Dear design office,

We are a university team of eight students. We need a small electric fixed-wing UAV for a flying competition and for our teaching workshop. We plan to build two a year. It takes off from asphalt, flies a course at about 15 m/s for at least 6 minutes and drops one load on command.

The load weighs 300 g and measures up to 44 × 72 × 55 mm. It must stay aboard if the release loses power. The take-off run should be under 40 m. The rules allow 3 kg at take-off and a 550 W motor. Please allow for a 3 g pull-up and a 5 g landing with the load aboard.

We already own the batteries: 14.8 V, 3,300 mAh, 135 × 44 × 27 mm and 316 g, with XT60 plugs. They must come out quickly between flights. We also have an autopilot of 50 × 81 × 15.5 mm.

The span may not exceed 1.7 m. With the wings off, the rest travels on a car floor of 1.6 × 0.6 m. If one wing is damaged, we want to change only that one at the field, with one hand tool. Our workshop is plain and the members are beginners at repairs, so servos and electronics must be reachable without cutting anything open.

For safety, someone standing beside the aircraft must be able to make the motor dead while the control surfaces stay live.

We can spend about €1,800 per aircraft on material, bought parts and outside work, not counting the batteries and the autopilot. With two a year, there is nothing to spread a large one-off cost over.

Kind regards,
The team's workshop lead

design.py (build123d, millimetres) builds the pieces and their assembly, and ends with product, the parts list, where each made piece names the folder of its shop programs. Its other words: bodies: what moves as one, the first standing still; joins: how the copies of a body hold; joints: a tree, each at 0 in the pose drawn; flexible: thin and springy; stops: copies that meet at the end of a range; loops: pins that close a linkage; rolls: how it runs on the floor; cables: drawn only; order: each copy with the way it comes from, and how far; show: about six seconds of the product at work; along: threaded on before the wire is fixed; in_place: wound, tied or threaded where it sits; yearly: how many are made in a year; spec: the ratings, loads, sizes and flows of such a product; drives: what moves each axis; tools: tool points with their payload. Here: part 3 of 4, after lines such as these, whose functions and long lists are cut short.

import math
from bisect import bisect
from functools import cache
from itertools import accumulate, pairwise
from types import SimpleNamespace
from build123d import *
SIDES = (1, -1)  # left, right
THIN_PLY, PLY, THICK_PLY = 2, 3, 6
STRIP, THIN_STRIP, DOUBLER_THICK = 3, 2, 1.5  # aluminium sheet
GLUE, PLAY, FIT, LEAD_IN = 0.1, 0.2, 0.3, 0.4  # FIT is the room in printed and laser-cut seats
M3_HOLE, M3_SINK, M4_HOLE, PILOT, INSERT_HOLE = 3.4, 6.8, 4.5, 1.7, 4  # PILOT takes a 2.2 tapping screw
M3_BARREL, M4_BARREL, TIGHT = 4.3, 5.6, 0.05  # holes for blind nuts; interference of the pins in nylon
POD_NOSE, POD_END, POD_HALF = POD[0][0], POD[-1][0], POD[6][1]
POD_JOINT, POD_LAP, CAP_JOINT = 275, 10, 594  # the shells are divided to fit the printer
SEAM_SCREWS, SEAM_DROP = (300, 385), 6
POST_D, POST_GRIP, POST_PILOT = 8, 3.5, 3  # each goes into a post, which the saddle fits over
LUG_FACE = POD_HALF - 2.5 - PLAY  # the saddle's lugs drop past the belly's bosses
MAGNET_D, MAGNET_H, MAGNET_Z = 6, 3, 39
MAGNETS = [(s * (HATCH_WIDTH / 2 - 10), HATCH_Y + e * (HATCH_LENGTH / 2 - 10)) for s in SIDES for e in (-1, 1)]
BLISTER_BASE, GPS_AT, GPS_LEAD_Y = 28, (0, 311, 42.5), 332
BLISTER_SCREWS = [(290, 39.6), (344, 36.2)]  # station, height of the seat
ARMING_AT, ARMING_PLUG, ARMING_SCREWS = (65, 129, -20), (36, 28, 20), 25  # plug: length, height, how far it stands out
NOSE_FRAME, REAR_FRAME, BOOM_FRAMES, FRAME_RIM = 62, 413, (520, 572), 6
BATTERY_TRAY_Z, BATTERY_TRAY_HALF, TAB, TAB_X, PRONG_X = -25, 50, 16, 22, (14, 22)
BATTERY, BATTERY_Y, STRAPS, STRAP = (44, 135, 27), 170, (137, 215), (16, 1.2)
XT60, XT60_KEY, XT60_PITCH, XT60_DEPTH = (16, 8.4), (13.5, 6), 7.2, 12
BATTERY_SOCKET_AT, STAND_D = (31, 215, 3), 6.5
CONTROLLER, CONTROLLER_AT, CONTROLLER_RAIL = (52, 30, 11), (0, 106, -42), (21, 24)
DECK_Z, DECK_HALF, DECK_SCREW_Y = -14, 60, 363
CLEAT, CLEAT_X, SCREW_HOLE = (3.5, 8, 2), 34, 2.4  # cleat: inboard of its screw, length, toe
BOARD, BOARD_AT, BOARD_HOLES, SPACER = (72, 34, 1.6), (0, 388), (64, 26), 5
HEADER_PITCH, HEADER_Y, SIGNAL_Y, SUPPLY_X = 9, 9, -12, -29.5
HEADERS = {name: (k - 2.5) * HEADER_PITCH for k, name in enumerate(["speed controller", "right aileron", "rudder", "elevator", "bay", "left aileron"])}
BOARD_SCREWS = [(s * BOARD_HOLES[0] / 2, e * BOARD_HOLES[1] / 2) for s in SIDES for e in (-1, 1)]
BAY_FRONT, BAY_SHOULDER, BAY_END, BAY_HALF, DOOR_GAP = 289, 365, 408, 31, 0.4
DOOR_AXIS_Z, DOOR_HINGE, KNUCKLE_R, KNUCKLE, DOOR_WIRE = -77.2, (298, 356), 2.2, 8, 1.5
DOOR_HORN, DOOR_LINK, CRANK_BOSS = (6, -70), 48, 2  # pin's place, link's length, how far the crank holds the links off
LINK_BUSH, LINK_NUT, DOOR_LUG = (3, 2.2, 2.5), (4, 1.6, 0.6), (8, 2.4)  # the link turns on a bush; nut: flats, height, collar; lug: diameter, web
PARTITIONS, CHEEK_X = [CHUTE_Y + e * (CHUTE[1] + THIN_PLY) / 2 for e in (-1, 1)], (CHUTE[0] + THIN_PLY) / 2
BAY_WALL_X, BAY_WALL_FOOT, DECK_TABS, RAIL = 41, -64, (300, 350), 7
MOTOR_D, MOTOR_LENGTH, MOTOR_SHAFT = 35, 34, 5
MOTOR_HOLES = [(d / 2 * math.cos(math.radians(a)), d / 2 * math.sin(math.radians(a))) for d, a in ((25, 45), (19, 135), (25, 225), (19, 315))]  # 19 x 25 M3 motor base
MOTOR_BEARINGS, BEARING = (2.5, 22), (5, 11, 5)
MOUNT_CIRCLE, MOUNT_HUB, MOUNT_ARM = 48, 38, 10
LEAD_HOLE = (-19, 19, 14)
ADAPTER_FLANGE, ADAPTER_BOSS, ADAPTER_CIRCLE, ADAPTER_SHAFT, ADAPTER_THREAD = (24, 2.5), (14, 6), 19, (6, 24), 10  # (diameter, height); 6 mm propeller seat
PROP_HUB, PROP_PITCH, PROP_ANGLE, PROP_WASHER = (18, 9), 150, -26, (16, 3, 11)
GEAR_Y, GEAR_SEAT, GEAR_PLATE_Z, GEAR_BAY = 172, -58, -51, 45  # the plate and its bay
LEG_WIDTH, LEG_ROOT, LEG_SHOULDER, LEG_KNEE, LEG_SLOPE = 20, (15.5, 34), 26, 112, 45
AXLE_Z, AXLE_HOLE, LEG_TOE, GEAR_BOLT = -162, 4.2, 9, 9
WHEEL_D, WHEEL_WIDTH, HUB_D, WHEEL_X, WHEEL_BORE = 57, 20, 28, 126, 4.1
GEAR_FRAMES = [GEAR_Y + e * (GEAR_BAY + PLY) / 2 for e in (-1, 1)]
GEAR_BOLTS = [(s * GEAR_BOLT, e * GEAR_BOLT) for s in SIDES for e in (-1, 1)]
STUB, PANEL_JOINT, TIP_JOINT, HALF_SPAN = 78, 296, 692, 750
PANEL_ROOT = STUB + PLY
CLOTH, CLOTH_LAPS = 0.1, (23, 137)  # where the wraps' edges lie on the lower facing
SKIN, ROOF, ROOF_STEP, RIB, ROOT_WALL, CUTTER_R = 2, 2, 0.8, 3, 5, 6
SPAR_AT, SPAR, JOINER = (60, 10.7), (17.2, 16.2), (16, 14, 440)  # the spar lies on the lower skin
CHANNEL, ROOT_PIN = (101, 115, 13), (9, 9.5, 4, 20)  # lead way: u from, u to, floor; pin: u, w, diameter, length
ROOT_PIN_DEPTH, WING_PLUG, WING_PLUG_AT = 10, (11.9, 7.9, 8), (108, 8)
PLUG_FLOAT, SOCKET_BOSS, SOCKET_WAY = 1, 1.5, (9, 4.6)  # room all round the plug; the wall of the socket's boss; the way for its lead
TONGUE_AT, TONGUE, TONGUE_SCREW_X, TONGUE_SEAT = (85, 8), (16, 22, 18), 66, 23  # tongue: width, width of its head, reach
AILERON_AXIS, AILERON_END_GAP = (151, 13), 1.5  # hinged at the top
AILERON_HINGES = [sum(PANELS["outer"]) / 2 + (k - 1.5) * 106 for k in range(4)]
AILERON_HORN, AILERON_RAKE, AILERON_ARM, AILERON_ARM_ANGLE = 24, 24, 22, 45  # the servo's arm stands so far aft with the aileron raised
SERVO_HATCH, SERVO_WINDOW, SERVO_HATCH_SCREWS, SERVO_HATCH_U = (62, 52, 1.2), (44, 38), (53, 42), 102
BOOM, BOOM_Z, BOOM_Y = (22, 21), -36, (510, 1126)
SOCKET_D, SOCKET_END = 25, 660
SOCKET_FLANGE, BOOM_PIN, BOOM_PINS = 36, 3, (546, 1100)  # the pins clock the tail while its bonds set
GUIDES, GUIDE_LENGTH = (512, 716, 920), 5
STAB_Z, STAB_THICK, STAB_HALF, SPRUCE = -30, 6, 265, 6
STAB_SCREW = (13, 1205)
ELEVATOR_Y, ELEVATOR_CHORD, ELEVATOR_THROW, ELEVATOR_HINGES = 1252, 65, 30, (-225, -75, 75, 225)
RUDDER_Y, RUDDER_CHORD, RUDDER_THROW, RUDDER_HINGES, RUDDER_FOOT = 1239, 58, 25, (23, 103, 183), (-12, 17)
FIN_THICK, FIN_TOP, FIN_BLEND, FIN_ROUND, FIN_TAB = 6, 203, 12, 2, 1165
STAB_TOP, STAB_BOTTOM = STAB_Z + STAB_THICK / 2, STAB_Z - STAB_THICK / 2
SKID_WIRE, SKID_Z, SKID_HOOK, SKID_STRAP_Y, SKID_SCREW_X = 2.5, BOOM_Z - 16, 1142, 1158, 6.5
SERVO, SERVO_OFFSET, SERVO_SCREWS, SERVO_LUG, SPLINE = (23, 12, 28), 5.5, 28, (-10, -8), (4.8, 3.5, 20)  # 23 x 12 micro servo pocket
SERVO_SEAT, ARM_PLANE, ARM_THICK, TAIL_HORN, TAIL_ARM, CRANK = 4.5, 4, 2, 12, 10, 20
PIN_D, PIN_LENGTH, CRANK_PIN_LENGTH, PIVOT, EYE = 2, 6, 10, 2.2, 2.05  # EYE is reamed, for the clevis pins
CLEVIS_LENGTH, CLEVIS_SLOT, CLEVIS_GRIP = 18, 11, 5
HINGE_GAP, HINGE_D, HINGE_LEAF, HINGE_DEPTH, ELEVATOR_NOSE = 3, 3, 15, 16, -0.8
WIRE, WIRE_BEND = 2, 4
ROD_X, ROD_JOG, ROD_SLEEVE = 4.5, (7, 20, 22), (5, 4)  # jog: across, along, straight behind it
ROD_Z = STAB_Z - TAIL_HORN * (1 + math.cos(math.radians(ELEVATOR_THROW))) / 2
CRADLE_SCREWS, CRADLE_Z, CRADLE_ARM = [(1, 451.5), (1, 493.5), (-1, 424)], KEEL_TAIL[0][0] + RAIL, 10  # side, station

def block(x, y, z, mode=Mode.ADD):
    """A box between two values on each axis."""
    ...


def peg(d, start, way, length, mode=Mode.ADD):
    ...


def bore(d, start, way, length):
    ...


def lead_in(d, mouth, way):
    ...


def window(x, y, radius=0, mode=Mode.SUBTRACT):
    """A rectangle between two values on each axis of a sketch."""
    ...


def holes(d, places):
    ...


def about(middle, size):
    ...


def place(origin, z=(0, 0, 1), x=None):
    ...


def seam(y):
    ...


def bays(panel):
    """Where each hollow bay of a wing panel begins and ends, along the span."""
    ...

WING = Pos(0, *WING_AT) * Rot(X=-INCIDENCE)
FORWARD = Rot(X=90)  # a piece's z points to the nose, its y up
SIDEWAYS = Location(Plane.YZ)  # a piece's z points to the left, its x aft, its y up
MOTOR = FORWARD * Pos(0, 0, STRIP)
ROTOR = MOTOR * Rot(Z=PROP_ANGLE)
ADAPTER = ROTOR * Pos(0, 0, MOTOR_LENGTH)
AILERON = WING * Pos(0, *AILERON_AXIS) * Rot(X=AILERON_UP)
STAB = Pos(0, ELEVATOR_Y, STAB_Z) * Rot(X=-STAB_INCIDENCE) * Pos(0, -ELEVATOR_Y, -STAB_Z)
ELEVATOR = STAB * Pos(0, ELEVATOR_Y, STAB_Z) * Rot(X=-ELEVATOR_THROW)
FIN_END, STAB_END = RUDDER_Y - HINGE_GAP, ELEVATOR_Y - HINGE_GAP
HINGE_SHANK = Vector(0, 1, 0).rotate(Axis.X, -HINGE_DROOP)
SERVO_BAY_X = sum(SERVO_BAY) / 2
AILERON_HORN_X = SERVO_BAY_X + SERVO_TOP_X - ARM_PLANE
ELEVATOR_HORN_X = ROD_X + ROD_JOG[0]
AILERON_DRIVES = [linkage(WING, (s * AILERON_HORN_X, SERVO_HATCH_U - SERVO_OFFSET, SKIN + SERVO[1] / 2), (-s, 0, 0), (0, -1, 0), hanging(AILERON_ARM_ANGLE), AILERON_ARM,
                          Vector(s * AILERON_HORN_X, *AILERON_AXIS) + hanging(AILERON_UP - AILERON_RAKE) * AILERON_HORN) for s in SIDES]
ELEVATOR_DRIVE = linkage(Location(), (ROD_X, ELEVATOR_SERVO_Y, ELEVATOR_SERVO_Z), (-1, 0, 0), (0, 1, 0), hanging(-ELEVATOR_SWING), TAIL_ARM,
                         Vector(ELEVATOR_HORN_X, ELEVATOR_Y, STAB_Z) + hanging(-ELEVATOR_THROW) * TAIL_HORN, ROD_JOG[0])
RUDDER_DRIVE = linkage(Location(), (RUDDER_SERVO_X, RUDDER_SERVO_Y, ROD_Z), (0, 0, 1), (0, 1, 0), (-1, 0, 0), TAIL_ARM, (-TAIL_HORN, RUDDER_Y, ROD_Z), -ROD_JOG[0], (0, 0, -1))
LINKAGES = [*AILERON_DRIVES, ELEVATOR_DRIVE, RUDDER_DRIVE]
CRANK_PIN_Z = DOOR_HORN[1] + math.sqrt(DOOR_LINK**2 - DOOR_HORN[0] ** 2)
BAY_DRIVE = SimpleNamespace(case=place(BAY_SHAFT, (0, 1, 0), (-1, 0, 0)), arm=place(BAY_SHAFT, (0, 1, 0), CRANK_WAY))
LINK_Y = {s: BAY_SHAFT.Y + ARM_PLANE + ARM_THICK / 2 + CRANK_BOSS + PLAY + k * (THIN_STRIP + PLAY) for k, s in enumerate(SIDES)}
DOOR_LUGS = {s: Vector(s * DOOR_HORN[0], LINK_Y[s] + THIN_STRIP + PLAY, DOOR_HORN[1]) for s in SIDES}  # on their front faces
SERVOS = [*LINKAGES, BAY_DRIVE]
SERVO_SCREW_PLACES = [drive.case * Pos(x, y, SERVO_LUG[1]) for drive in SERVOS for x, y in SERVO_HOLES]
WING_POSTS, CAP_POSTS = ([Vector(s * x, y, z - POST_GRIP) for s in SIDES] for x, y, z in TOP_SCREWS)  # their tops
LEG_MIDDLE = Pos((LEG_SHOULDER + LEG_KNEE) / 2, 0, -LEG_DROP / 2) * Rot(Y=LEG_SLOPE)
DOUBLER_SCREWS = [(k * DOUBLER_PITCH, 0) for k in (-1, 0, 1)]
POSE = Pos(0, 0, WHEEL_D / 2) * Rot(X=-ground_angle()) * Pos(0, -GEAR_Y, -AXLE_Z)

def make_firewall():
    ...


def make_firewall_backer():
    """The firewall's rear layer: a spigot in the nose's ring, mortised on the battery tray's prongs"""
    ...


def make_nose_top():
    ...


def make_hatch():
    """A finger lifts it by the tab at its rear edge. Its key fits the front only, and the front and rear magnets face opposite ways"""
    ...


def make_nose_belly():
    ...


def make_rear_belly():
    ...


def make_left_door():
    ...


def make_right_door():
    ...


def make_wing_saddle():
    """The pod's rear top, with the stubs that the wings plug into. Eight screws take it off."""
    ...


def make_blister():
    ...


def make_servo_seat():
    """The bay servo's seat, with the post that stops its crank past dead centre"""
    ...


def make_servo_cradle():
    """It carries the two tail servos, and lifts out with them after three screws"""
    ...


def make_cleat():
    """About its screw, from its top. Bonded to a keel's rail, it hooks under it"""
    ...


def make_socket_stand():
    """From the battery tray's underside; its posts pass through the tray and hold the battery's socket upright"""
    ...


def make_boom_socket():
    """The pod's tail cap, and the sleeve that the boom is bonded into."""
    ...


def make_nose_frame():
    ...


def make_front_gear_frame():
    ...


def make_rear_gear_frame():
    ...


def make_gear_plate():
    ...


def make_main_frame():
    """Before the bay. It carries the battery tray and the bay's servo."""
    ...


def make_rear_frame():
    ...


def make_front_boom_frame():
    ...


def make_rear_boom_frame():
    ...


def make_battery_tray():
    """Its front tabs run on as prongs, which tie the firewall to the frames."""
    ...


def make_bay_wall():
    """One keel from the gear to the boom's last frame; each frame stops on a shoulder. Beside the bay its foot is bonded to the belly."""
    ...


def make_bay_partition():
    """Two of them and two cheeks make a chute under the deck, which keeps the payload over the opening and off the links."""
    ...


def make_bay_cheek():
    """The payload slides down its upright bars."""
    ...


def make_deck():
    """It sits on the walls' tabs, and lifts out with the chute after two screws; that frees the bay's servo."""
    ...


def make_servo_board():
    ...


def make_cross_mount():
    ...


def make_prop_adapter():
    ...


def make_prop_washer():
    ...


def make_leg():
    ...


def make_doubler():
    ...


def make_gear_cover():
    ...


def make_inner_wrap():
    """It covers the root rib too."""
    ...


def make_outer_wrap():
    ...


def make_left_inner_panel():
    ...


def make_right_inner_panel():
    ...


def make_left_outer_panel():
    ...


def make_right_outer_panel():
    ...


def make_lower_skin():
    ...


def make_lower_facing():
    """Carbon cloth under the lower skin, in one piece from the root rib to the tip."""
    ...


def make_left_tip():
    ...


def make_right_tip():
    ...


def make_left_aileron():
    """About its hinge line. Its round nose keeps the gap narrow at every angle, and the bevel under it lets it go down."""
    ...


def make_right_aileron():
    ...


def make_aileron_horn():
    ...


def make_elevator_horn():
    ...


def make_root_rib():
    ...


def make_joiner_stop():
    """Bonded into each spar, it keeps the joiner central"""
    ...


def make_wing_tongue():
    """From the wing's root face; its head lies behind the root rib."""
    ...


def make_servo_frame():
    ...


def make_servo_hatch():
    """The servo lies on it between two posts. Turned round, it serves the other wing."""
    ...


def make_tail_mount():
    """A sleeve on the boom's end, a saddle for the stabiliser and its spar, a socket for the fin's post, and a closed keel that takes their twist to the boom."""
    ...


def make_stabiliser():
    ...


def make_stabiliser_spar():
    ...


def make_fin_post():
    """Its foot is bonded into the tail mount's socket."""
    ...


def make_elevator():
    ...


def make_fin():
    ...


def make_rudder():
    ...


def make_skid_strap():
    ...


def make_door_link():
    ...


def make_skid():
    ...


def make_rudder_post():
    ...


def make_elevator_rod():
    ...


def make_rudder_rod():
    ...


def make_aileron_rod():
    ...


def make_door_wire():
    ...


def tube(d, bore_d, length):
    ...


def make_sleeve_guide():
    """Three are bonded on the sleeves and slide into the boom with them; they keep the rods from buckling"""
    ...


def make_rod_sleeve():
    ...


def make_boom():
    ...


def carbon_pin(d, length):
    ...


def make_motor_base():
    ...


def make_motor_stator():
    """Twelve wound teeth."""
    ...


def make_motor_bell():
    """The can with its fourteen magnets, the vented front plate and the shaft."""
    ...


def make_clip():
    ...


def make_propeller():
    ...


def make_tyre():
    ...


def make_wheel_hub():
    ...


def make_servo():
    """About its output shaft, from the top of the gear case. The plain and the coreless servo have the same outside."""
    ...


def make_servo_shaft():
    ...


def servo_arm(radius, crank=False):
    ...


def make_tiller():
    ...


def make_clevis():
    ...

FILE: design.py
def headed_pin(length, head=(3.7, 1.3)):
    with BuildPart() as part:
        peg(PIN_D, (0, 0, 0), (0, 0, -1), length)
        chamfer(part.edges().sort_by(Axis.Z)[0], 0.3)
        peg(head[0], (0, 0, 0), (0, 0, 1), head[1])
    return part.part


def hinge_leaf(fork):
    """Half of a pinned hinge point about its pin, the shank along x."""
    with BuildPart() as part:
        peg(HINGE_D, (2.3, 0, 0), (1, 0, 0), HINGE_LEAF - 2.3)
        chamfer(part.edges().sort_by(Axis.X)[-1], 0.5)
        with BuildSketch():
            Circle(2)
            window((0, HINGE_GAP), about(0, 2.6), mode=Mode.ADD)
        extrude(amount=2.2 if fork else 0.9, both=True)
        if fork:
            bore(4.6, (0, 0, -1), (0, 0, 1), 2)
            peg(1.2, (0, 0, -1), (0, 0, 1), 2)
        else:
            Hole(1.3 / 2)
    return part.part


def case(size, radius=2, sockets=()):
    """The outside of an electronic unit, standing on z = 0; sockets are (x, y, length, width) in its top."""
    with BuildPart() as part:
        with BuildSketch():
            RectangleRounded(*size[:2], radius)
        extrude(amount=size[2])
        chamfer(part.edges().group_by(Axis.Z)[-1], 0.8)
        for x, y, length, width in sockets:
            block(about(x, length), about(y, width), (size[2] - 2, size[2]), Mode.SUBTRACT)
    return part.part


def make_autopilot():
    """Its USB socket and card slot face the hatch."""
    with BuildPart() as part:
        add(case(AUTOPILOT, 6, [(x, y, 11, 4) for x in (-14, 14) for y in (-30, -18, -6, 6)]))
        for x, width, height in ((-9, 9, 3.4), (8, 12, 1.6)):
            block(about(x, width), about(-AUTOPILOT[1] / 2, 12), about(AUTOPILOT[2] / 2, height), Mode.SUBTRACT)
    return part.part


def make_strap():
    with BuildPart() as part:
        with BuildSketch(Plane.XZ):
            window(about(0, BATTERY[0] + 2 * STRAP[1]), (-THIN_PLY - STRAP[1], BATTERY[2] + STRAP[1]), STRAP[1], Mode.ADD)
            window(about(0, BATTERY[0]), (-THIN_PLY, BATTERY[2]))
        extrude(amount=STRAP[0] / 2, both=True)
    return part.part


def make_telemetry_radio():
    with BuildPart() as part:
        add(case((26, 50, 11)))
        peg(6, (6, 25, 6.5), (0, 1, 0), 8)
        peg(8, (6, 33, 6.5), (0, 1, 0), 58)
        fillet(part.edges().sort_by(Axis.Y)[-1], 3)
    return part.part


def wing_connector(male):
    """From the wing's root face: the plug stands outboard of it, the socket inboard. The middle pin is off the line, as a key."""
    with BuildPart() as part:
        with BuildSketch():
            RectangleRounded(*WING_PLUG[:2], 2)
        extrude(amount=WING_PLUG[2] if male else -WING_PLUG[2])
        if male:
            chamfer(part.edges().group_by(Axis.Z)[-1], PLUG_FLOAT)
        for x, y in ((-3, 0), (0, 1.5), (3, 0)):
            if male:
                peg(1.5, (x, y, 0), (0, 0, -1), 5)
            else:
                bore(1.5, (x, y, 0), (0, 0, -1), 6)
                lead_in(1.5, (x, y, 0), (0, 0, -1))
        if male:
            chamfer(part.edges().group_by(Axis.Z)[0], LEAD_IN)
    return part.part


def xt60_key(play=0):
    """The outline by which the halves of an XT60 connector go together one way only."""
    x, y = (size / 2 + play for size in XT60_KEY)
    return Face(Wire.make_polygon([(x, -y), (x, y), (1.5 - x, y), (-x, y - 1.5), (-x, 1.5 - y), (1.5 - x, -y)]))


def make_battery_plug():
    """The pack's half of the XT60, from the socket's seat: it is live, so its contacts are sunk in its nose."""
    with BuildPart() as part:
        block(about(0, XT60[0]), about(0, XT60[1]), (2, 18))
        extrude(Pos(0, 0, 2) * xt60_key(), -7.5)
        for x in about(0, XT60_PITCH):
            bore(3.5, (x, 0, 2), (0, 0, -1), 7.5)
    return part.part


def make_grommet():
    with BuildPart() as part:
        peg(LEAD_HOLE[2] - GLUE, (0, 0, 0), (0, 0, 1), 2 * PLY)
        peg(LEAD_HOLE[2] + 3, (0, 0, 0), (0, 0, -1), 1)
        Hole(LEAD_HOLE[2] / 2 - 1)
    return part.part


def panel_socket(male):
    """An XT60 panel connector, from the face of its seat. The male one's pins stand inside a shroud."""
    with BuildPart() as part:
        with BuildSketch():
            SlotCenterToCenter(ARMING_SCREWS, 7)
            RectangleRounded(19, 12, 2)
            holes(SCREW_HOLE, [(x, 0) for x in about(0, ARMING_SCREWS)])
        extrude(amount=2)
        block(about(0, XT60[0]), about(0, XT60[1]), (-XT60_DEPTH, 0))
        if male:
            extrude(Pos(0, 0, 2) * xt60_key(GLUE), -8, mode=Mode.SUBTRACT)
        for x in about(0, XT60_PITCH):
            peg(3.5, (x, 0, -7), (0, 0, 1), 8 if male else 9, Mode.ADD if male else Mode.SUBTRACT)
    return part.part


def make_arming_plug():
    with BuildPart() as part:
        with BuildSketch():
            RectangleRounded(*ARMING_PLUG[:2], 4)
        extrude(amount=ARMING_PLUG[2])
        fillet(part.edges().group_by(Axis.Z)[-1], 2)
        block(about(0, ARMING_PLUG[0] - 3), about(0, 14), (0, 4.5), Mode.SUBTRACT)
        for x in about(0, XT60_PITCH):
            peg(3.5, (x, 0, 4.5), (0, 0, -1), 11)
    return part.part


def screw(d, length, head, height, kind):
    """From the face that bears, the shank down: a socket "cap", a "button", a "pan" or a "sunk" head."""
    with BuildPart() as part:
        if kind == "sunk":
            with Locations((0, 0, -height / 2)):
                Cone(d / 2, head / 2, height)
        elif head:
            peg(head, (0, 0, 0), (0, 0, 1), height)
            fillet(part.edges().sort_by(Axis.Z)[-1], height * {"cap": 0.1, "pan": 0.55, "button": 0.8}[kind])
        peg(d, (0, 0, 0), (0, 0, -1), length)
        chamfer(part.edges().sort_by(Axis.Z)[0], 0.12 * d)
        with BuildSketch(Plane.XY.offset(0 if kind == "sunk" else height)):
            if kind == "pan":
                Rectangle(d, d / 4)
                Rectangle(d / 4, d)
            else:
                RegularPolygon(d / 2 * (0.95 if kind == "cap" else 0.7), 6)
        extrude(amount=-0.4 * d, mode=Mode.SUBTRACT)
    return part.part


def nut(d, flats, height, collar=0, dome=False):
    with BuildPart() as part:
        with BuildSketch():
            RegularPolygon(flats / 2, 6, major_radius=False)
        extrude(amount=height)
        if collar:
            peg(0.95 * flats, (0, 0, height), (0, 0, 1), collar)
            fillet(part.edges().sort_by(Axis.Z)[-1], 0.46 * flats if dome else 0.5)
        bore(d, (0, 0, 0), (0, 0, 1), 1.5 * height if dome else height + collar)
    return part.part


def blind_nut(d, barrel, flange):
    """From the underside of its flange, the barrel down."""
    with BuildPart() as part:
        peg(flange, (0, 0, 0), (0, 0, 1), 0.8)
        peg(barrel, (0, 0, 0), (0, 0, -1), 5.5)
        Hole(d / 2)
    return part.part


def make_insert():
    with BuildPart() as part:
        peg(INSERT_HOLE, (0, 0, 0), (0, 0, -1), 4)
        Hole(3 / 2)
    return part.part


def make_magnet():
    with BuildPart() as part:
        peg(MAGNET_D, (0, 0, 0), (0, 0, 1), MAGNET_H)
    return part.part


def frame_at(y):
    return Pos(0, y + PLY / 2, 0) * FORWARD


def both(*places):
    """The places on the left leg, then the same on the right one."""
    return [Pos(0, GEAR_Y, GEAR_SEAT) * Rot(Z=turn) * p for turn in (0, 180) for p in places]


AFT = Rot(X=-90)  # a piece's z points to the tail
MOUNT_BOLTS = [FORWARD * Rot(Z=90 * k) * Pos(MOUNT_CIRCLE / 2, 0, 0) for k in range(4)]
AXLE = place((0, 0, AXLE_Z - GEAR_SEAT), (1, 0, 0), (0, 1, 0))
SERVO_HATCHES = [WING * Pos(s * SERVO_BAY_X, SERVO_HATCH_U, SKIN) * Rot(Z=90 - 90 * s) for s in SIDES]
WING_PLUGS = [WING * place((s * STUB, *WING_PLUG_AT), (s, 0, 0), (0, 1, 0)) for s in SIDES]
ARMING = Pos(ARMING_AT) * SIDEWAYS
BATTERY_SOCKET = Pos(BATTERY_SOCKET_AT) * Rot(Z=90)
SEAM_PLACES = [place((s * (POD_HALF + 0.3), y, seam(y) - SEAM_DROP), (s, 0, 0)) for s in SIDES for y in SEAM_SCREWS]
POSTS = [Pos(top) for top in (*WING_POSTS, *CAP_POSTS)]
CLEATS = [place((s * CLEAT_X, y, z), x=(s, 0, 0)) for z, seats in ((DECK_Z - THIN_PLY, [(s, DECK_SCREW_Y) for s in SIDES]), (CRADLE_Z, CRADLE_SCREWS)) for s, y in seats]
HINGES = ([(WING * place((s * x, *AILERON_AXIS), (1, 0, 0), (0, -1, 0)), AILERON * place((s * x, 0, 0), (1, 0, 0), HINGE_SHANK)) for s in SIDES for x in AILERON_HINGES]
          + [(STAB * place((x, ELEVATOR_Y, STAB_Z), (1, 0, 0), (0, -1, 0)), ELEVATOR * place((x, 0, 0), (1, 0, 0), (0, 1, 0))) for x in ELEVATOR_HINGES]
          + [(place((0, RUDDER_Y, z), x=(0, -1, 0)), place((0, RUDDER_Y, z), x=(0, 1, 0))) for z in RUDDER_HINGES])
CRANK_PIN = Vector(0, LINK_Y[-1] + THIN_STRIP + PLAY, CRANK_PIN_Z)
CLEVISES = [p for drive in LINKAGES for p in drive.clevises]
# Electronics: size and place
POWER_MODULE, POWER_MODULE_AT = (19, 25, 9), (40, GEAR_Y, BATTERY_TRAY_Z)
REGULATOR, REGULATOR_AT = (15, 30, 10), (-40, GEAR_Y, BATTERY_TRAY_Z)
SERVO_PLUG, SERVO_PLUG_AT = (14, 8, 3), (4, SERVO_HATCH_U, SKIN + SERVO[1])  # taped on its servo, it comes out with the hatch
AUTOPILOT, AUTOPILOT_AT, PAD = (50, 81, 15.5), (0, 321, DECK_Z), 3
RECEIVER, RECEIVER_AT = (27, 46, 14), (-45, 324, DECK_Z)
RADIO_AT, GPS = (46, 310, DECK_Z), (26, 26, 8)
BOARD_Z = DECK_Z + SPACER

if __name__ == "__main__":
    leg, doubler, tyre, hub, root_rib, tongue = make_leg(), make_doubler(), make_tyre(), make_wheel_hub(), make_root_rib(), make_wing_tongue()
    lower_skin, servo_frame, servo_hatch, aileron_horn, aileron_rod = make_lower_skin(), make_servo_frame(), make_servo_hatch(), make_aileron_horn(), make_aileron_rod()
    bay_wall, door_link, door_wire, rod_sleeve, root_pin, strap = make_bay_wall(), make_door_link(), make_door_wire(), make_rod_sleeve(), carbon_pin(*ROOT_PIN[2:]), make_strap()
    servo, servo_shaft, long_arm, short_arm = make_servo(), make_servo_shaft(), servo_arm(AILERON_ARM), servo_arm(TAIL_ARM)
    clevis, pin, hinge_fork, hinge_eye, magnet = make_clevis(), headed_pin(PIN_LENGTH, (3.5, 0.6)), hinge_leaf(True), hinge_leaf(False), make_magnet()
    spar, joiner_stop, inner_ring, outer_ring = tube(*SPAR, TIP_JOINT - STUB), make_joiner_stop(), tube(6.9, BEARING[0], BEARING[2]), tube(BEARING[1], 7, BEARING[2])
    insert, spacer, washer, small_washer = make_insert(), tube(6, 3.2, SPACER), tube(9, 4.3, 0.8), tube(7, 3.2, 0.5)
    wing_socket, wing_plug, servo_plug = wing_connector(False), wing_connector(True), case(SERVO_PLUG, 1)
    inner_wrap, outer_wrap, lower_facing, partition, sleeve_guide = make_inner_wrap(), make_outer_wrap(), make_lower_facing(), make_bay_partition(), make_sleeve_guide()
    link_screw, link_bush, link_nut = screw(2, 8, 4, 1.6, "pan"), tube(*LINK_BUSH), nut(2, *LINK_NUT)
    coreless_servo, coreless_shaft = make_servo(), make_servo_shaft()
    cheek, cleat, boom_pin = make_bay_cheek(), make_cleat(), carbon_pin(BOOM_PIN, SOCKET_D)
    m3_blind_nut, m4_blind_nut = blind_nut(3, M3_BARREL - GLUE, 11), blind_nut(4, M4_BARREL - GLUE, 15)
    m2_nut, m3_lock_nut, m4_nut, m4_lock_nut = nut(2, 4, 1.6), nut(3, 5.5, 2.4, 1.6), nut(4, 7, 3.2), nut(4, 7, 3.2, 1.8)
    motor_screw, mount_screw, adapter_screw = screw(3, 8, 6.7, 1.86, "sunk"), screw(3, 10, 5.5, 3, "cap"), screw(2.5, 6, 4.5, 2.5, "cap")
    seam_screw, leg_screw, board_screw, wing_screw = (screw(3, length, 5.7, 1.65, "button") for length in (8, 10, 14, 16))
    gear_screw, axle, arm_screw = screw(4, 20, 7.6, 2.2, "button"), screw(4, 35, 7.6, 2.2, "button"), screw(2, 5, 4, 1.6, "pan")
    tapping_screw = screw(2.2, 6.5, 4.2, 1.8, "pan")
    assembly = Compound(children=[
        POSE * make_nose_belly(),  # Nose belly-1
        POSE * make_rear_belly(),  # Rear belly-1
        POSE * make_nose_top(),  # Nose top-1
        POSE * make_wing_saddle(),  # Wing saddle-1
        POSE * make_hatch(),  # Hatch-1
        POSE * make_blister(),  # Blister-1
        *[POSE * place((0, y, z), (0, 0, -1)) * tapping_screw for y, z in BLISTER_SCREWS],  # Blister screw
        POSE * make_boom_socket(),  # Boom socket-1
        *[POSE * Pos(x, y, z) * magnet for z in (MAGNET_Z - MAGNET_H - GLUE, MAGNET_Z) for x, y in MAGNETS],  # Magnet
        *[POSE * p * seam_screw for p in [*SEAM_PLACES, *(p * Pos(0, 0, POST_GRIP) for p in POSTS)]],  # Seam screw
        *[POSE * p * insert for p in [*(p * Pos(0, 0, LUG_FACE - abs(p.position.X)) for p in SEAM_PLACES), *POSTS]],  # Insert
        POSE * Pos(0, PLY, 0) * FORWARD * make_firewall(),  # Firewall-1
        POSE * Pos(0, 2 * PLY, 0) * FORWARD * make_firewall_backer(),  # Firewall backer-1
        POSE * Pos(LEAD_HOLE[0], 2 * PLY, LEAD_HOLE[1]) * FORWARD * make_grommet(),  # Grommet-1
        POSE * frame_at(NOSE_FRAME) * make_nose_frame(),  # Nose frame-1
        POSE * frame_at(GEAR_FRAMES[0]) * make_front_gear_frame(),  # Front gear frame-1
        POSE * frame_at(GEAR_FRAMES[1]) * make_rear_gear_frame(),  # Rear gear frame-1
        POSE * frame_at(POD_JOINT) * make_main_frame(),  # Main frame-1
        POSE * frame_at(REAR_FRAME) * make_rear_frame(),  # Rear frame-1
        POSE * frame_at(BOOM_FRAMES[0]) * make_front_boom_frame(),  # Front boom frame-1
        POSE * frame_at(BOOM_FRAMES[1]) * make_rear_boom_frame(),  # Rear boom frame-1
        POSE * Pos(0, GEAR_Y, GEAR_PLATE_Z) * make_gear_plate(),  # Gear plate-1
        POSE * Pos(0, 0, BATTERY_TRAY_Z - THIN_PLY) * make_battery_tray(),  # Battery tray-1
        *[POSE * Pos(s * BAY_WALL_X - PLY / 2, 0, 0) * SIDEWAYS * bay_wall for s in SIDES],  # Bay wall
        *[POSE * Pos(0, y + THIN_PLY / 2, 0) * FORWARD * partition for y in PARTITIONS],  # Bay partition
        *[POSE * Pos(s * CHEEK_X - THIN_PLY / 2, 0, 0) * SIDEWAYS * cheek for s in SIDES],  # Bay cheek
        POSE * Pos(0, 0, DECK_Z - THIN_PLY) * make_deck(),  # Deck-1
        POSE * make_servo_cradle(),  # Servo cradle-1
        *[POSE * p * cleat for p in CLEATS],  # Cleat
        *[POSE * p * Pos(0, 0, THIN_PLY) * tapping_screw for p in CLEATS],  # Cleat screw

        POSE * FORWARD * make_cross_mount(),  # Cross mount-1
        *[POSE * p * Pos(0, 0, STRIP) * mount_screw for p in MOUNT_BOLTS],  # Mount screw
        *[POSE * p * place((0, 0, -2 * PLY), (0, 0, -1)) * m3_blind_nut for p in MOUNT_BOLTS],  # Firewall nut
        *[POSE * FORWARD * place((x, y, 0), (0, 0, -1)) * motor_screw for x, y in MOTOR_HOLES],  # Motor screw
        POSE * MOTOR * make_motor_base(),  # Motor base-1
        POSE * MOTOR * make_motor_stator(),  # Motor stator-1
        *[POSE * MOTOR * Pos(0, 0, z) * outer_ring for z in MOTOR_BEARINGS],  # Bearing outer ring
        *[POSE * ROTOR * Pos(0, 0, z) * inner_ring for z in MOTOR_BEARINGS],  # Bearing inner ring
        POSE * ROTOR * make_motor_bell(),  # Motor bell-1
        POSE * ROTOR * Pos(0, 0, MOTOR_BEARINGS[0] - 0.7) * make_clip(),  # Shaft clip-1
        POSE * ADAPTER * make_prop_adapter(),  # Prop adapter-1
        *[POSE * ADAPTER * Rot(Z=90 * k) * Pos(ADAPTER_CIRCLE / 2, 0, ADAPTER_FLANGE[1]) * adapter_screw for k in range(4)],  # Adapter screw
        POSE * ADAPTER * Pos(0, 0, ADAPTER_BOSS[1]) * make_propeller(),  # Propeller-1
        POSE * ADAPTER * Pos(0, 0, ADAPTER_BOSS[1] + PROP_HUB[1]) * make_prop_washer(),  # Prop washer-1
        POSE * ADAPTER * Pos(0, 0, ADAPTER_BOSS[1] + PROP_HUB[1] + PROP_WASHER[1]) * nut(6, 10, 4.8, 7.2, True),  # Prop nut-1

        *[POSE * p * leg for p in both(Location())],  # Leg
        *[POSE * p * doubler for p in both(LEG_MIDDLE * Pos(0, 0, -STRIP - DOUBLER_THICK))],  # Doubler
        *[POSE * p * leg_screw for p in both(*[LEG_MIDDLE * Pos(*q) for q in DOUBLER_SCREWS])],  # Leg screw
        *[POSE * p * m3_lock_nut for p in both(*[LEG_MIDDLE * place((*q, -STRIP - DOUBLER_THICK), (0, 0, -1)) for q in DOUBLER_SCREWS])],  # Leg nut
        POSE * Pos(0, GEAR_Y, GEAR_SEAT - STRIP) * make_gear_cover(),  # Gear cover-1
        *[POSE * place((x, GEAR_Y + y, GEAR_SEAT - STRIP - 2), (0, 0, -1)) * gear_screw for x, y in GEAR_BOLTS],  # Gear screw
        *[POSE * Pos(x, GEAR_Y + y, GEAR_PLATE_Z + THICK_PLY) * m4_blind_nut for x, y in GEAR_BOLTS],  # Gear nut
        *[POSE * p * tyre for p in both(AXLE * Pos(0, 0, WHEEL_X))],  # Tyre
        *[POSE * p * hub for p in both(AXLE * Pos(0, 0, WHEEL_X))],  # Wheel hub
        *[POSE * p * axle for p in both(AXLE * Pos(0, 0, WHEEL_X + WHEEL_WIDTH / 2))],  # Axle
        *[POSE * p * m4_nut for p in both(AXLE * Pos(0, 0, LEG_KNEE))],  # Axle nut
        *[POSE * p * washer for p in both(AXLE * Pos(0, 0, LEG_KNEE + 3.3))],  # Axle washer
        *[POSE * p * m4_lock_nut for p in both(AXLE * place((0, 0, LEG_KNEE - STRIP), (0, 0, -1)))],  # Axle lock nut

        POSE * WING * place((-JOINER[2] / 2, *SPAR_AT), (1, 0, 0)) * tube(*JOINER),  # Wing joiner-1
        POSE * WING * place((-STUB, *SPAR_AT), (1, 0, 0)) * tube(*SPAR, 2 * STUB),  # Centre sleeve-1
        *[POSE * WING * place((s * STUB, *SPAR_AT), (s, 0, 0)) * spar for s in SIDES],  # Spar
        *[POSE * WING * place((s * (JOINER[2] / 2 + 0.5), *SPAR_AT), (s, 0, 0)) * joiner_stop for s in SIDES],  # Joiner stop
        *[POSE * WING * Pos(s * (STUB + PLY / 2) - PLY / 2, 0, 0) * SIDEWAYS * root_rib for s in SIDES],  # Root rib
        *[POSE * WING * place((s * (PANEL_ROOT + ROOT_PIN_DEPTH), *ROOT_PIN[:2]), (-s, 0, 0)) * root_pin for s in SIDES],  # Root pin
        *[POSE * WING * place((s * STUB, *TONGUE_AT), x=(s, 0, 0)) * tongue for s in SIDES],  # Wing tongue
        *[POSE * WING * Pos(s * TONGUE_SCREW_X, TONGUE_AT[0], TONGUE_SEAT) * wing_screw for s in SIDES],  # Wing screw
        *[POSE * p * wing_socket for p in WING_PLUGS],  # Wing socket
        *[POSE * p * wing_plug for p in WING_PLUGS],  # Wing plug
        POSE * WING * make_left_inner_panel(),  # Left inner panel-1
        POSE * WING * make_right_inner_panel(),  # Right inner panel-1
        POSE * WING * make_left_outer_panel(),  # Left outer panel-1
        POSE * WING * make_right_outer_panel(),  # Right outer panel-1
        *[POSE * WING * p * lower_skin for p in (Location(), Pos(0, 0, SKIN) * Rot(Y=180))],  # Lower skin
        *[POSE * WING * p * lower_facing for p in (Pos(0, 0, -CLOTH), Rot(Y=180))],  # Lower facing
        *[POSE * WING * Pos(x, 0, 0) * SIDEWAYS * inner_wrap for x in (STUB, -PANEL_JOINT)],  # Inner wrap
        *[POSE * WING * Pos(x, 0, 0) * SIDEWAYS * outer_wrap for x in (PANEL_JOINT, -TIP_JOINT)],  # Outer wrap
        POSE * WING * make_left_tip(),  # Left tip-1
        POSE * WING * make_right_tip(),  # Right tip-1
        POSE * AILERON * make_left_aileron(),  # Left aileron-1
        POSE * AILERON * make_right_aileron(),  # Right aileron-1
        *[POSE * AILERON * Pos(s * AILERON_HORN_X - THIN_STRIP / 2, 0, 0) * SIDEWAYS * aileron_horn for s in SIDES],  # Aileron horn
        *[POSE * p * servo_frame for p in SERVO_HATCHES],  # Servo frame
        *[POSE * p * servo_hatch for p in SERVO_HATCHES],  # Servo hatch
        *[POSE * WING * Pos(s * (SERVO_BAY_X + SERVO_PLUG_AT[0]), *SERVO_PLUG_AT[1:]) * servo_plug for s in SIDES],  # Servo plug
        *[POSE * p * q * place((0, 0, -SERVO_HATCH[2]), (0, 0, -1)) * tapping_screw for p in SERVO_HATCHES for q in GridLocations(*SERVO_HATCH_SCREWS, 2, 2)],  # Hatch screw
        *[POSE * drive.rod * aileron_rod for drive in AILERON_DRIVES],  # Aileron rod

        POSE * place((0, BOOM_Y[0], BOOM_Z), (0, 1, 0), (0, 0, 1)) * make_boom(),  # Boom-1
        *[POSE * Pos(0, y, BOOM_Z - SOCKET_D / 2) * boom_pin for y in BOOM_PINS],  # Boom pin
        POSE * make_tail_mount(),  # Tail mount-1
        POSE * make_skid(),  # Skid-1
        POSE * Pos(0, SKID_STRAP_Y, SKID_Z - SKID_WIRE / 2 - THIN_STRIP) * make_skid_strap(),  # Skid strap-1
        *[POSE * place((s * SKID_SCREW_X, SKID_STRAP_Y, SKID_Z - SKID_WIRE / 2 - THIN_STRIP), (0, 0, -1)) * tapping_screw for s in SIDES],  # Skid screw
        POSE * STAB * Pos(0, 0, STAB_BOTTOM) * make_stabiliser(),  # Stabiliser-1
        POSE * STAB * Pos(0, STAB_END, STAB_Z) * make_stabiliser_spar(),  # Stabiliser spar-1
        *[POSE * STAB * Pos(s * STAB_SCREW[0], STAB_SCREW[1], STAB_TOP) * small_washer for s in SIDES],  # Stabiliser washer
        *[POSE * STAB * Pos(s * STAB_SCREW[0], STAB_SCREW[1], STAB_TOP + 0.5) * tapping_screw for s in SIDES],  # Stabiliser screw
        POSE * ELEVATOR * Pos(0, 0, -STAB_THICK / 2) * make_elevator(),  # Elevator-1
        POSE * ELEVATOR * Pos(ELEVATOR_HORN_X - THIN_STRIP / 2, 0, 0) * SIDEWAYS * make_elevator_horn(),  # Elevator horn-1
        POSE * Pos(-FIN_THICK / 2, 0, 0) * SIDEWAYS * make_fin(),  # Fin-1
        POSE * place((0, FIN_END, 0), (-1, 0, 0), (0, 0, 1)) * make_fin_post(),  # Fin post-1
        POSE * Pos(-FIN_THICK / 2, RUDDER_Y, 0) * SIDEWAYS * make_rudder(),  # Rudder-1
        POSE * Pos(0, RUDDER_Y, 0) * make_rudder_post(),  # Rudder post-1
        POSE * place((0, RUDDER_Y, ROD_Z), x=(-1, 0, 0)) * make_tiller(),  # Tiller-1
        POSE * place((0, RUDDER_Y + WIRE / 2 + 3, ROD_Z), (0, 1, 0)) * screw(3, 3, 0, 0, "set"),  # Tiller screw-1
        *[POSE * Pos(s * ROD_X, BOOM_Y[0] - 3, ROD_Z) * AFT * rod_sleeve for s in SIDES],  # Rod sleeve
        *[POSE * Pos(0, y + GUIDE_LENGTH, BOOM_Z) * FORWARD * sleeve_guide for y in GUIDES],  # Sleeve guide
        POSE * ELEVATOR_DRIVE.rod * make_elevator_rod(),  # Elevator rod-1
        POSE * RUDDER_DRIVE.rod * make_rudder_rod(),  # Rudder rod-1

        *[POSE * fork * hinge_fork for fork, _ in HINGES],  # Hinge fork
        *[POSE * eye * hinge_eye for _, eye in HINGES],  # Hinge eye
        *[POSE * drive.case * coreless_servo for drive in SERVOS[:3]],  # Coreless servo
        *[POSE * drive.arm * coreless_shaft for drive in SERVOS[:3]],  # Coreless servo shaft
        *[POSE * drive.case * servo for drive in SERVOS[3:]],  # Servo
        *[POSE * drive.arm * servo_shaft for drive in SERVOS[3:]],  # Servo shaft
        *[POSE * p * tapping_screw for p in SERVO_SCREW_PLACES],  # Servo screw
        *[POSE * drive.arm * long_arm for drive in AILERON_DRIVES],  # Long arm
        *[POSE * drive.arm * short_arm for drive in (ELEVATOR_DRIVE, RUDDER_DRIVE)],  # Short arm
        POSE * BAY_DRIVE.arm * servo_arm(CRANK, crank=True),  # Bay crank-1
        *[POSE * drive.arm * Pos(0, 0, ARM_PLANE + ARM_THICK / 2) * arm_screw for drive in SERVOS],  # Arm screw
        *[POSE * p * clevis for p in CLEVISES],  # Clevis
        *[POSE * p * Pos(0, 0, PIN_LENGTH / 2) * pin for p in CLEVISES],  # Clevis pin
        *[POSE * p * place((CLEVIS_LENGTH, 0, 0), (1, 0, 0)) * m2_nut for p in CLEVISES],  # Clevis nut

        POSE * BAY_DRIVE.case * make_servo_seat(),  # Servo seat-1
        POSE * make_left_door(),  # Left door-1
        POSE * make_right_door(),  # Right door-1
        *[POSE * Pos(s * BAY_HALF, DOOR_HINGE[0] - KNUCKLE, DOOR_AXIS_Z) * AFT * door_wire for s in SIDES],  # Door wire
        *[POSE * place((0, LINK_Y[s], CRANK_PIN_Z), (0, 1, 0), (s * DOOR_HORN[0], 0, DOOR_HORN[1] - CRANK_PIN_Z)) * door_link for s in SIDES],  # Door link
        *[POSE * Pos(DOOR_LUGS[s]) * FORWARD * link_bush for s in SIDES],  # Link bush
        *[POSE * Pos(DOOR_LUGS[s]) * FORWARD * Pos(0, 0, LINK_BUSH[2]) * link_screw for s in SIDES],  # Link screw
        *[POSE * Pos(DOOR_LUGS[s]) * AFT * Pos(0, 0, DOOR_LUG[1]) * link_nut for s in SIDES],  # Link nut
        POSE * Pos(CRANK_PIN) * AFT * headed_pin(CRANK_PIN_LENGTH),  # Crank pin-1

        POSE * Pos(0, BATTERY_Y, BATTERY_TRAY_Z) * case(BATTERY, 3),  # Battery-1
        *[POSE * Pos(0, y, BATTERY_TRAY_Z) * strap for y in STRAPS],  # Battery strap
        POSE * Pos(*BATTERY_SOCKET_AT[:2], BATTERY_TRAY_Z - THIN_PLY) * Rot(Z=90) * make_socket_stand(),  # Socket stand-1
        POSE * BATTERY_SOCKET * panel_socket(True),  # Battery socket-1
        POSE * BATTERY_SOCKET * make_battery_plug(),  # Battery plug-1
        POSE * Pos(POWER_MODULE_AT) * case(POWER_MODULE),  # Power module-1
        POSE * Pos(REGULATOR_AT) * case(REGULATOR),  # Servo regulator-1
        POSE * ARMING * panel_socket(False),  # Arming socket-1
        *[POSE * p * Pos(x, 0, 2) * tapping_screw for p in (ARMING, BATTERY_SOCKET) for x in about(0, ARMING_SCREWS)],  # Socket screw
        POSE * ARMING * make_arming_plug(),  # Arming plug-1
        POSE * Pos(CONTROLLER_AT) * case(CONTROLLER, 3),  # Speed controller-1
        POSE * Pos(AUTOPILOT_AT) * case((*AUTOPILOT[:2], PAD), 4),  # Damping pad-1
        POSE * Pos(AUTOPILOT_AT) * Pos(0, 0, PAD) * make_autopilot(),  # Autopilot-1
        POSE * Pos(RECEIVER_AT) * case(RECEIVER),  # Receiver-1
        POSE * Pos(RADIO_AT) * make_telemetry_radio(),  # Telemetry radio-1
        POSE * Pos(GPS_AT) * case(GPS),  # GPS-1
        POSE * Pos(*BOARD_AT, BOARD_Z) * make_servo_board(),  # Servo board-1
        *[POSE * Pos(*BOARD_AT, DECK_Z) * Pos(*p) * spacer for p in BOARD_SCREWS],  # Board spacer
        *[POSE * Pos(*BOARD_AT, BOARD_Z + BOARD[2]) * Pos(*p) * board_screw for p in BOARD_SCREWS],  # Board screw
        *[POSE * Pos(*BOARD_AT, DECK_Z - THIN_PLY) * Pos(*p) * Rot(X=180) * m3_lock_nut for p in BOARD_SCREWS],  # Board nut
    ])


def point(where=(0, 0, 0), frame=Location()):
    return [round(v, 3) for v in (POSE * frame * Pos(Vector(where))).position]


def way(direction, frame=Location()):
    return [round(v, 6) for v in (POSE * frame * Pos(Vector(direction))).position - (POSE * frame).position]


def copies(piece, first, last=None):
    """Copies first to last of a piece; with one number."""
    return [f"{piece}-{k}" for k in (range(first, last + 1) if last else range(1, first + 1))]


def made(material, finish, *names):
    return {name: {"folder": name.lower().replace(" ", "_"), "material": material, "finish": finish} for name in names}


def bought(name, finish, material, grams, *threads):
    return {"bought": name, "finish": finish, "material": material, "grams": grams, **({"threads": list(threads)} if threads else {})}


def tapped(d, pitch, start, end):
    return {"male": False, "d": d, "pitch": pitch, "from": list(start), "to": list(end)}


def hinge(name, on, at, axis, frame=Location(), **more):
    return {"name": name, "type": "hinge", "on": on, "moves": name, "at": point(at, frame), "axis": way(axis, frame), **more}


def put(names, direction=None, travel=30, frame=Location()):
    names = [names] if isinstance(names, str) else names
    return {"put": names, **({"from": way(direction, frame), "travel": travel} if direction else {})}


def thread_in(names, *moves, frame=Location()):
    return {**put(names), "path": [way(move, frame) for move in moves]}


def group(name, *steps):
    return {"group": name, "steps": list(steps)}


def cable(d, colour, *stations):
    """Stations are (place, direction), or (place, direction, frame)."""
    return {"d": d, "finish": f"{colour} rubber", "through": [["airframe", point(p, *frame), way(Vector(v).normalized(), *frame)] for p, v, *frame in stations]}


def lead(*stations, d=1.2, cores=("orange", "red", "brown"), across=(0, 1, 0)):
    """A flat lead, its cores side by side along `across` where it starts."""
    runs, before = [[] for _ in cores], None
    for p, v, *frame in stations:
        frame = frame[0] if frame else Location()
        at, along = (frame * Pos(Vector(p))).position, ((frame * Pos(Vector(v))).position - frame.position).normalized()
        across = Vector(across) if before is None else across - (before + along) * (across.dot(along) / (1 + before.dot(along)))
        before = along
        for k, run in enumerate(runs):
            run.append((at + across * d * (k - (len(cores) - 1) / 2), along))
    return [cable(d, colour, *run) for colour, run in zip(cores, runs)]


UP, DOWN, AHEAD, ASTERN, LEFT, RIGHT = (0, 0, 1), (0, 0, -1), (0, -1, 0), (0, 1, 0), (1, 0, 0), (-1, 0, 0)
ORIGIN = (0, 0, 0)
HANDS = [(1, 1, "Left"), (2, -1, "Right")]
SURFACES = ["left aileron", "right aileron", "elevator", "rudder"]
ARMS = ["Long arm-1", "Long arm-2", "Short arm-1", "Short arm-2", "Bay crank-1"]
LEFT_CLEATS, RIGHT_CLEATS = ([f"Cleat-{k}" for k, p in enumerate(CLEATS, 1) if s * p.position.X > 0] for s in SIDES)
RODS = ["Aileron rod-1", "Aileron rod-2", "Elevator rod-1", "Rudder rod-1"]
MOTOR_NAME, SERVO_NAME = "brushless outrunner motor 3536, 800 rpm/V, 14.8 V 550 W", "micro servo, metal gears 300:1, 180 degrees of travel, 0.3 N m at 5.5 V"
CORELESS_NAME = "coreless servo 23 x 12, 20 g, aluminium case, steel gears, 180 degrees of travel, 0.5 N m at 5.5 V 1.5 A"
CASES, SHAFTS = ([*copies(f"Coreless servo{part}", 3), *copies(f"Servo{part}", 2)] for part in ("", " shaft"))
# For each servo: its torque when stalled, of which it can hold half without a pause, and its linkage's least ratio.
# At 22.5 m/s an aileron asks 0.2 N m as a spoiler, the elevator 0.25 at full throw and the rudder 0.06.
GEARING = [*[(0.5, AILERON_HORN / AILERON_ARM)] * 2, (0.5, TAIL_HORN / TAIL_ARM), (0.3, TAIL_HORN / TAIL_ARM), (0.3, 1)]
CLEVIS_NAME = "nylon clevis M2 with snap-in steel pin"
WHEEL_NAME, HINGE_NAME, CARBON = "model wheel 57 x 20, foam tyre", "pinned hinge point 3 x 30", ("#17181a plastic", "carbon fibre")
BLACK, RED, WHITE = "#141518 paint", "#e8301c paint", "#f2f0ea paint"


def servo_steps(k):
    """Gives servo k its arm."""
    frame = SERVOS[k - 1].arm
    return group(f"servo {k}", put([CASES[k - 1], SHAFTS[k - 1]]), put(ARMS[k - 1], UP, 10, frame), put(f"Arm screw-{k}", UP, 10, frame))


def servo_screws(k):
    return put(copies("Servo screw", 2 * k - 1, 2 * k), UP, 40, SERVO_SCREW_PLACES[2 * k - 1])


def clevis_steps(n):
    return [put(f"{piece}-{n}", RIGHT, 10, CLEVISES[n - 1]) for piece in ("Clevis nut", "Clevis")]


def hinge_steps(first, last, direction, frame=Location()):
    return [put([f"Hinge fork-{k}", f"Hinge eye-{k}"], direction, 20, frame) for k in range(first, last + 1)]


def wing_steps(k, s, hand):
    side, out, inward = hand.lower(), (s, 0, 0), (-s, 0, 0)
    return [
        servo_steps(k),
        group(f"{side} servo hatch", put(f"Servo hatch-{k}"), put(f"@servo {k}", UP, 35, WING), servo_screws(k), put(f"Servo plug-{k}", UP, 10, WING)),
        group(f"{side} aileron", put(f"{hand} aileron-1"), put(f"Aileron horn-{k}", DOWN, 10, AILERON)),
        group(f"{side} pushrod", put(RODS[k - 1]), *clevis_steps(2 * k - 1), *clevis_steps(2 * k)),
        group(f"{side} wing", put(f"{hand} inner panel-1"), put(f"{hand} outer panel-1", out, 20), put(f"Spar-{k}", DOWN, 25, WING), put(f"Joiner stop-{k}", inward, 160),
              put(f"Wing tongue-{k}", DOWN, 15, WING), put(f"Root rib-{k}", inward, 25), put(f"Root pin-{k}", inward, 25),
              put(f"Servo frame-{k}", DOWN, 10, WING), put(f"Lower skin-{k}", DOWN, 10, WING), put(f"Lower facing-{k}", DOWN, 10, WING),
              *[{"put": [f"{piece}-{k}"], "in_place": "wound"} for piece in ("Inner wrap", "Outer wrap")], put(f"{hand} tip-1", out, 20),
              *hinge_steps(4 * k - 3, 4 * k, ASTERN, WING), put(f"@{side} aileron", HINGE_SHANK, 40, AILERON),
              put(f"@{side} servo hatch", DOWN, 25, WING), put(copies("Hatch screw", 4 * k - 3, 4 * k), DOWN, 20, WING),
              put(f"@{side} pushrod", DOWN, 15, WING), *[thread_in(f"Clevis pin-{n}", (-8 * s, 0, 0), (0, 0, -20), frame=WING) for n in (2 * k - 1, 2 * k)]),
    ]


def door_steps(k, s, hand):
    return [group(f"{hand.lower()} door", put(f"{hand} door-1"), put(f"Link nut-{k}", ASTERN, 10), put(f"Link bush-{k}", AHEAD, 10), put(f"Door link-{k}", AHEAD, 10),
                  put(f"Link screw-{k}", AHEAD, 15))]


def leg_steps(k, s, hand):
    middle, out = both(LEG_MIDDLE)[k - 1], (s, 0, 0)
    return [
        group(f"{hand.lower()} axle", put(f"Axle-{k}"), put([f"Wheel hub-{k}", f"Tyre-{k}"], (-s, 0, 0), 45), put(f"Axle washer-{k}", (-s, 0, 0), 25), put(f"Axle nut-{k}", (-s, 0, 0), 25)),
        group(f"{hand.lower()} leg", put(f"Leg-{k}"), put(f"Doubler-{k}", DOWN, 60, middle), put(copies("Leg screw", 3 * k - 2, 3 * k), UP, 60, middle),
              put(copies("Leg nut", 3 * k - 2, 3 * k), DOWN, 60, middle), put(f"@{hand.lower()} axle", out, 25), put(f"Axle lock nut-{k}", (-s, 0, 0), 120)),
    ]


HEADER_TOP, AUTOPILOT_TOP = BOARD_Z + BOARD[2] + 8.5, DECK_Z + PAD + AUTOPILOT[2] - 2
LEAD_Z, CONTROLLER_Z, DECK_LANE = BATTERY_TRAY_Z + 4, CONTROLLER_AT[2] + CONTROLLER[2] / 2, DECK_Z + 16.5

PLUS_X, MINUS_X = about(POWER_MODULE_AT[0], -XT60_PITCH)
MODULE_FRONT, MODULE_BACK = about(POWER_MODULE_AT[1], POWER_MODULE[1])
CONTROLLER_FRONT, CONTROLLER_BACK = about(CONTROLLER_AT[1], CONTROLLER[1])
POLES = [("red", 1, PLUS_X), ("black", -1, MINUS_X)]


def header(name):
    return (HEADERS[name], BOARD_AT[1] + HEADER_Y, HEADER_TOP), UP


def socket(x, y):
    return (x, AUTOPILOT_AT[1] + y, AUTOPILOT_TOP), DOWN


def aileron_lead(s, hand):
    """From the board to the socket in the wing's stub, from the wing's plug to the servo's, and on to the servo.
    One loop lets the saddle be lifted and laid aside, one lets the wing's plug come 80 out of the root, and one lets the servo's hatch come 100 out."""
    out, inward, (u, w) = (s, 0, 0), (-s, 0, 0), WING_PLUG_AT
    bay = lambda x, at, height, direction: ((s * (SERVO_BAY_X + x), at, height), direction, WING)
    first, last = bays("inner")[0]
    slack = [((first + 14, u + 14, w), ASTERN), ((first + 14, u + 42, w), ASTERN), (((first + last) / 2, u + 53, w), out), ((last - 14, u + 42, w), AHEAD), ((last - 14, u + 14, w), AHEAD),
             ((last, u, w), out)]
    (inner, outer), level = about(SERVO_PLUG_AT[0], SERVO_PLUG[0]), SERVO_PLUG_AT[2] + SERVO_PLUG[2] / 2
    return [*lead(header(f"{hand.lower()} aileron"), ((s * 25, 410, 12), ASTERN), ((s * 26, 468, 5), ASTERN), ((s * 38, 480, 4), out), ((s * 50, 468, 4), AHEAD), ((s * 52, 424, 7), AHEAD),
                  ((s * (STUB - WING_PLUG[2]), u, w), out, WING)),
            *lead(((s * (STUB + WING_PLUG[2]), u, w), out, WING), *[((s * x, *at), direction, WING) for (x, *at), direction in slack],
                  ((s * (PANEL_JOINT + RIB), u, w), out, WING), bay(-28, 96, 13, AHEAD), bay(-18, 76, level, out), bay(20, 76, level, out), bay(30, 90, level, ASTERN), bay(outer, SERVO_HATCH_U, level, inward)),
            *lead(bay(inner, SERVO_HATCH_U, level, inward), bay(-10, 112, level, ASTERN), bay(2, 125, 14, out), bay(15, SERVO_HATCH_U + SERVO[0] / 2, 8, AHEAD))]


def under_spar(x):
    """Forward over the deck, and on through the main frame."""
    return [((x, 362, DECK_LANE), AHEAD), ((x, POD_JOINT + 15, DECK_LANE), AHEAD)]


def phase_lead(k, colour):
    across, x = Vector(1, 0, 1).normalized() * 3.5 * k, CONTROLLER_AT[0] + 5 * k
    return cable(3.5, colour, (Vector(-12.3, -7, 12.3) + across, (-1, 0.8, 1)), (Vector(LEAD_HOLE[0], 5, LEAD_HOLE[1]) + across, ASTERN), ((x - 8, 30, -6), (0.3, 0.5, -1)),
                 ((x, NOSE_FRAME - PLY, CONTROLLER_Z), ASTERN), ((x, CONTROLLER_FRONT, CONTROLLER_Z), ASTERN))


product = {
    "name": "Pod-and-boom fixed-wing UAV",
    "yearly": 2,
    "pieces": {
        **made("PA12", BLACK, "Nose belly", "Rear belly", "Nose top", "Wing saddle", "Hatch", "Blister", "Boom socket", "Gear cover"),
        **made("PA12", "#b8b4ac paint", "Left door", "Right door"),
        **made("PA12", RED, "Left tip", "Tail mount", "Servo hatch"),
        **made("PA12", WHITE, "Right tip"),
        **made("PA12", "white plastic", "Servo frame", "Servo seat", "Servo cradle", "Cleat", "Socket stand", "Sleeve guide"),
        **made("plywood", WHITE, "Firewall"),
        **made("plywood", "plywood", "Nose frame", "Front gear frame", "Rear gear frame", "Main frame", "Rear frame", "Front boom frame", "Rear boom frame",
               "Firewall backer", "Gear plate", "Battery tray", "Bay wall", "Bay partition", "Bay cheek", "Deck", "Joiner stop", "Root rib"),
        **made("foam", "dark grey foam", "Left inner panel", "Right inner panel", "Left outer panel", "Right outer panel", "Lower skin"),
        **made("fabric", "#26272a paint", "Inner wrap"),
        **made("fabric", BLACK, "Outer wrap"),
        **made("fabric", RED, "Lower facing"),
        **made("foam", RED, "Left aileron", "Stabiliser", "Rudder"),
        **made("foam", WHITE, "Right aileron"),
        **made("foam", "#d9d2c4 paint", "Elevator"),
        **made("foam", "#3f86a8 paint", "Fin"),
        **made("spruce", "#3f86a8 paint", "Fin post"),
        **made("spruce", WHITE, "Stabiliser spar"),
        **made("aluminium 7075-T6", "aluminium", "Leg"),
        **made("aluminium 6061-T6", "aluminium", "Doubler", "Wing tongue", "Aileron horn", "Elevator horn", "Door link", "Skid strap", "Prop adapter"),
        **made("aluminium 6061-T6", "black anodised aluminium", "Cross mount", "Prop washer"),
        **made("stainless steel 304", "stainless steel", "Aileron rod", "Door wire"),
        **made("stainless spring steel 301", "stainless steel", "Skid", "Elevator rod", "Rudder rod", "Rudder post"),
        **made("PA6", "yellow plastic", "Rod sleeve"),
        **made("FR4", "green", "Servo board"),
        "Boom": bought("carbon tube 22 x 21", *CARBON, 32),  # its two pin holes are drilled in one plane before assembly
        "Boom pin": bought("carbon rod 3 x 25", *CARBON, 0.3),
        "Wing joiner": bought("carbon tube 16 x 14, 440 long", *CARBON, 31.5),
        "Centre sleeve": bought("carbon sleeve 17.2 x 16.2 for a 16 mm wing tube, 156 long", *CARBON, 6),
        "Spar": bought("carbon sleeve 17.2 x 16.2 for a 16 mm wing tube, 614 long", *CARBON, 24),
        "Root pin": bought("carbon rod 4 x 20", *CARBON, 0.4),
        "Motor base": bought(MOTOR_NAME, "aluminium", "aluminium", 16, *[tapped(3, 0.5, (x, y, 0), (x, y, 6)) for x, y in MOTOR_HOLES]),
        "Motor stator": bought(MOTOR_NAME, "copper", "copper", 45),
        "Motor bell": bought(MOTOR_NAME, "blackened steel", "steel", 46,
                             *[tapped(2.5, 0.45, p + (0, 0, MOTOR_LENGTH), p + (0, 0, MOTOR_LENGTH - 4.5)) for p in (q.position for q in PolarLocations(ADAPTER_CIRCLE / 2, 4))]),
        "Bearing outer ring": {"bought": "BEARING 685"},
        "Bearing inner ring": {"bought": "BEARING 685"},
        "Shaft clip": {"bought": "DIN6799 4"},
        "Propeller": bought("two-blade propeller 300 x 150", "#ff4a1c plastic", "PA6-GF30", 22),
        "Tyre": bought(WHEEL_NAME, "black rubber", "foam", 6),
        "Wheel hub": bought(WHEEL_NAME, "light grey plastic", "PA6", 7),
        "Servo": bought(SERVO_NAME, "black plastic", "ABS", 12),
        "Servo shaft": bought(SERVO_NAME, "brass", "brass", 1, tapped(2, 0.4, (0, 0, SPLINE[1]), (0, 0, SPLINE[1] - 5))),
        "Coreless servo": bought(CORELESS_NAME, "black anodised aluminium", "aluminium", 19),
        "Coreless servo shaft": bought(CORELESS_NAME, "steel", "steel", 1, tapped(2, 0.4, (0, 0, SPLINE[1]), (0, 0, SPLINE[1] - 5))),
        "Long arm": bought("servo arm 22 mm, 20 teeth, hole 2.05", "black plastic", "PA6", 0.4),
        "Short arm": bought("servo arm 10 mm, 20 teeth, hole 2.05", "black plastic", "PA6", 0.3),
        "Bay crank": bought("servo arm 20 mm, 20 teeth, with a boss for a 2 mm pin", "white plastic", "PA6", 0.4),
        "Tiller": bought("steering arm 12 mm for 2 mm wire, hole 2.05", "aluminium", "aluminium", 1.1, tapped(3, 0.5, (0, -WIRE / 2, 0), (0, -4.5, 0))),
        "Clevis": bought(CLEVIS_NAME, "black plastic", "PA6", 0.4, tapped(2, 0.4, (CLEVIS_SLOT, 0, 0), (CLEVIS_LENGTH, 0, 0))),
        "Clevis pin": bought(CLEVIS_NAME, "steel", "steel", 0.2),
        "Link bush": bought("brass spacer 3 x 2.2 x 2.5", "brass", "brass", 0.07),
        "Crank pin": bought("grooved pin ISO 8746 2 x 10", "steel", "steel", 0.3),
        "Wing socket": bought("three-pole wing socket 5 A, keyed", "green plastic", "PA6", 0.9),
        "Wing plug": bought("three-pole wing plug 5 A, keyed", "green plastic", "PA6", 1),
        "Servo plug": bought("three-pole servo connector pair, keyed", "black plastic", "PA6", 0.6),
        "Grommet": bought("rubber bush 14 x 12 x 6", "white rubber", "rubber", 0.4),
        "Hinge fork": bought(HINGE_NAME, "white plastic", "PA6", 0.15),
        "Hinge eye": bought(HINGE_NAME, "white plastic", "PA6", 0.15),
        "Battery": bought("lithium-polymer pack 4S 14.8 V 3300 mAh 30C with balance plug", "#2a4fa0 plastic", "lithium polymer", 316),
        "Battery strap": {**bought("non-slip hook-and-loop strap 16 x 200", "black fabric", "fabric", 3), "flexible": True},
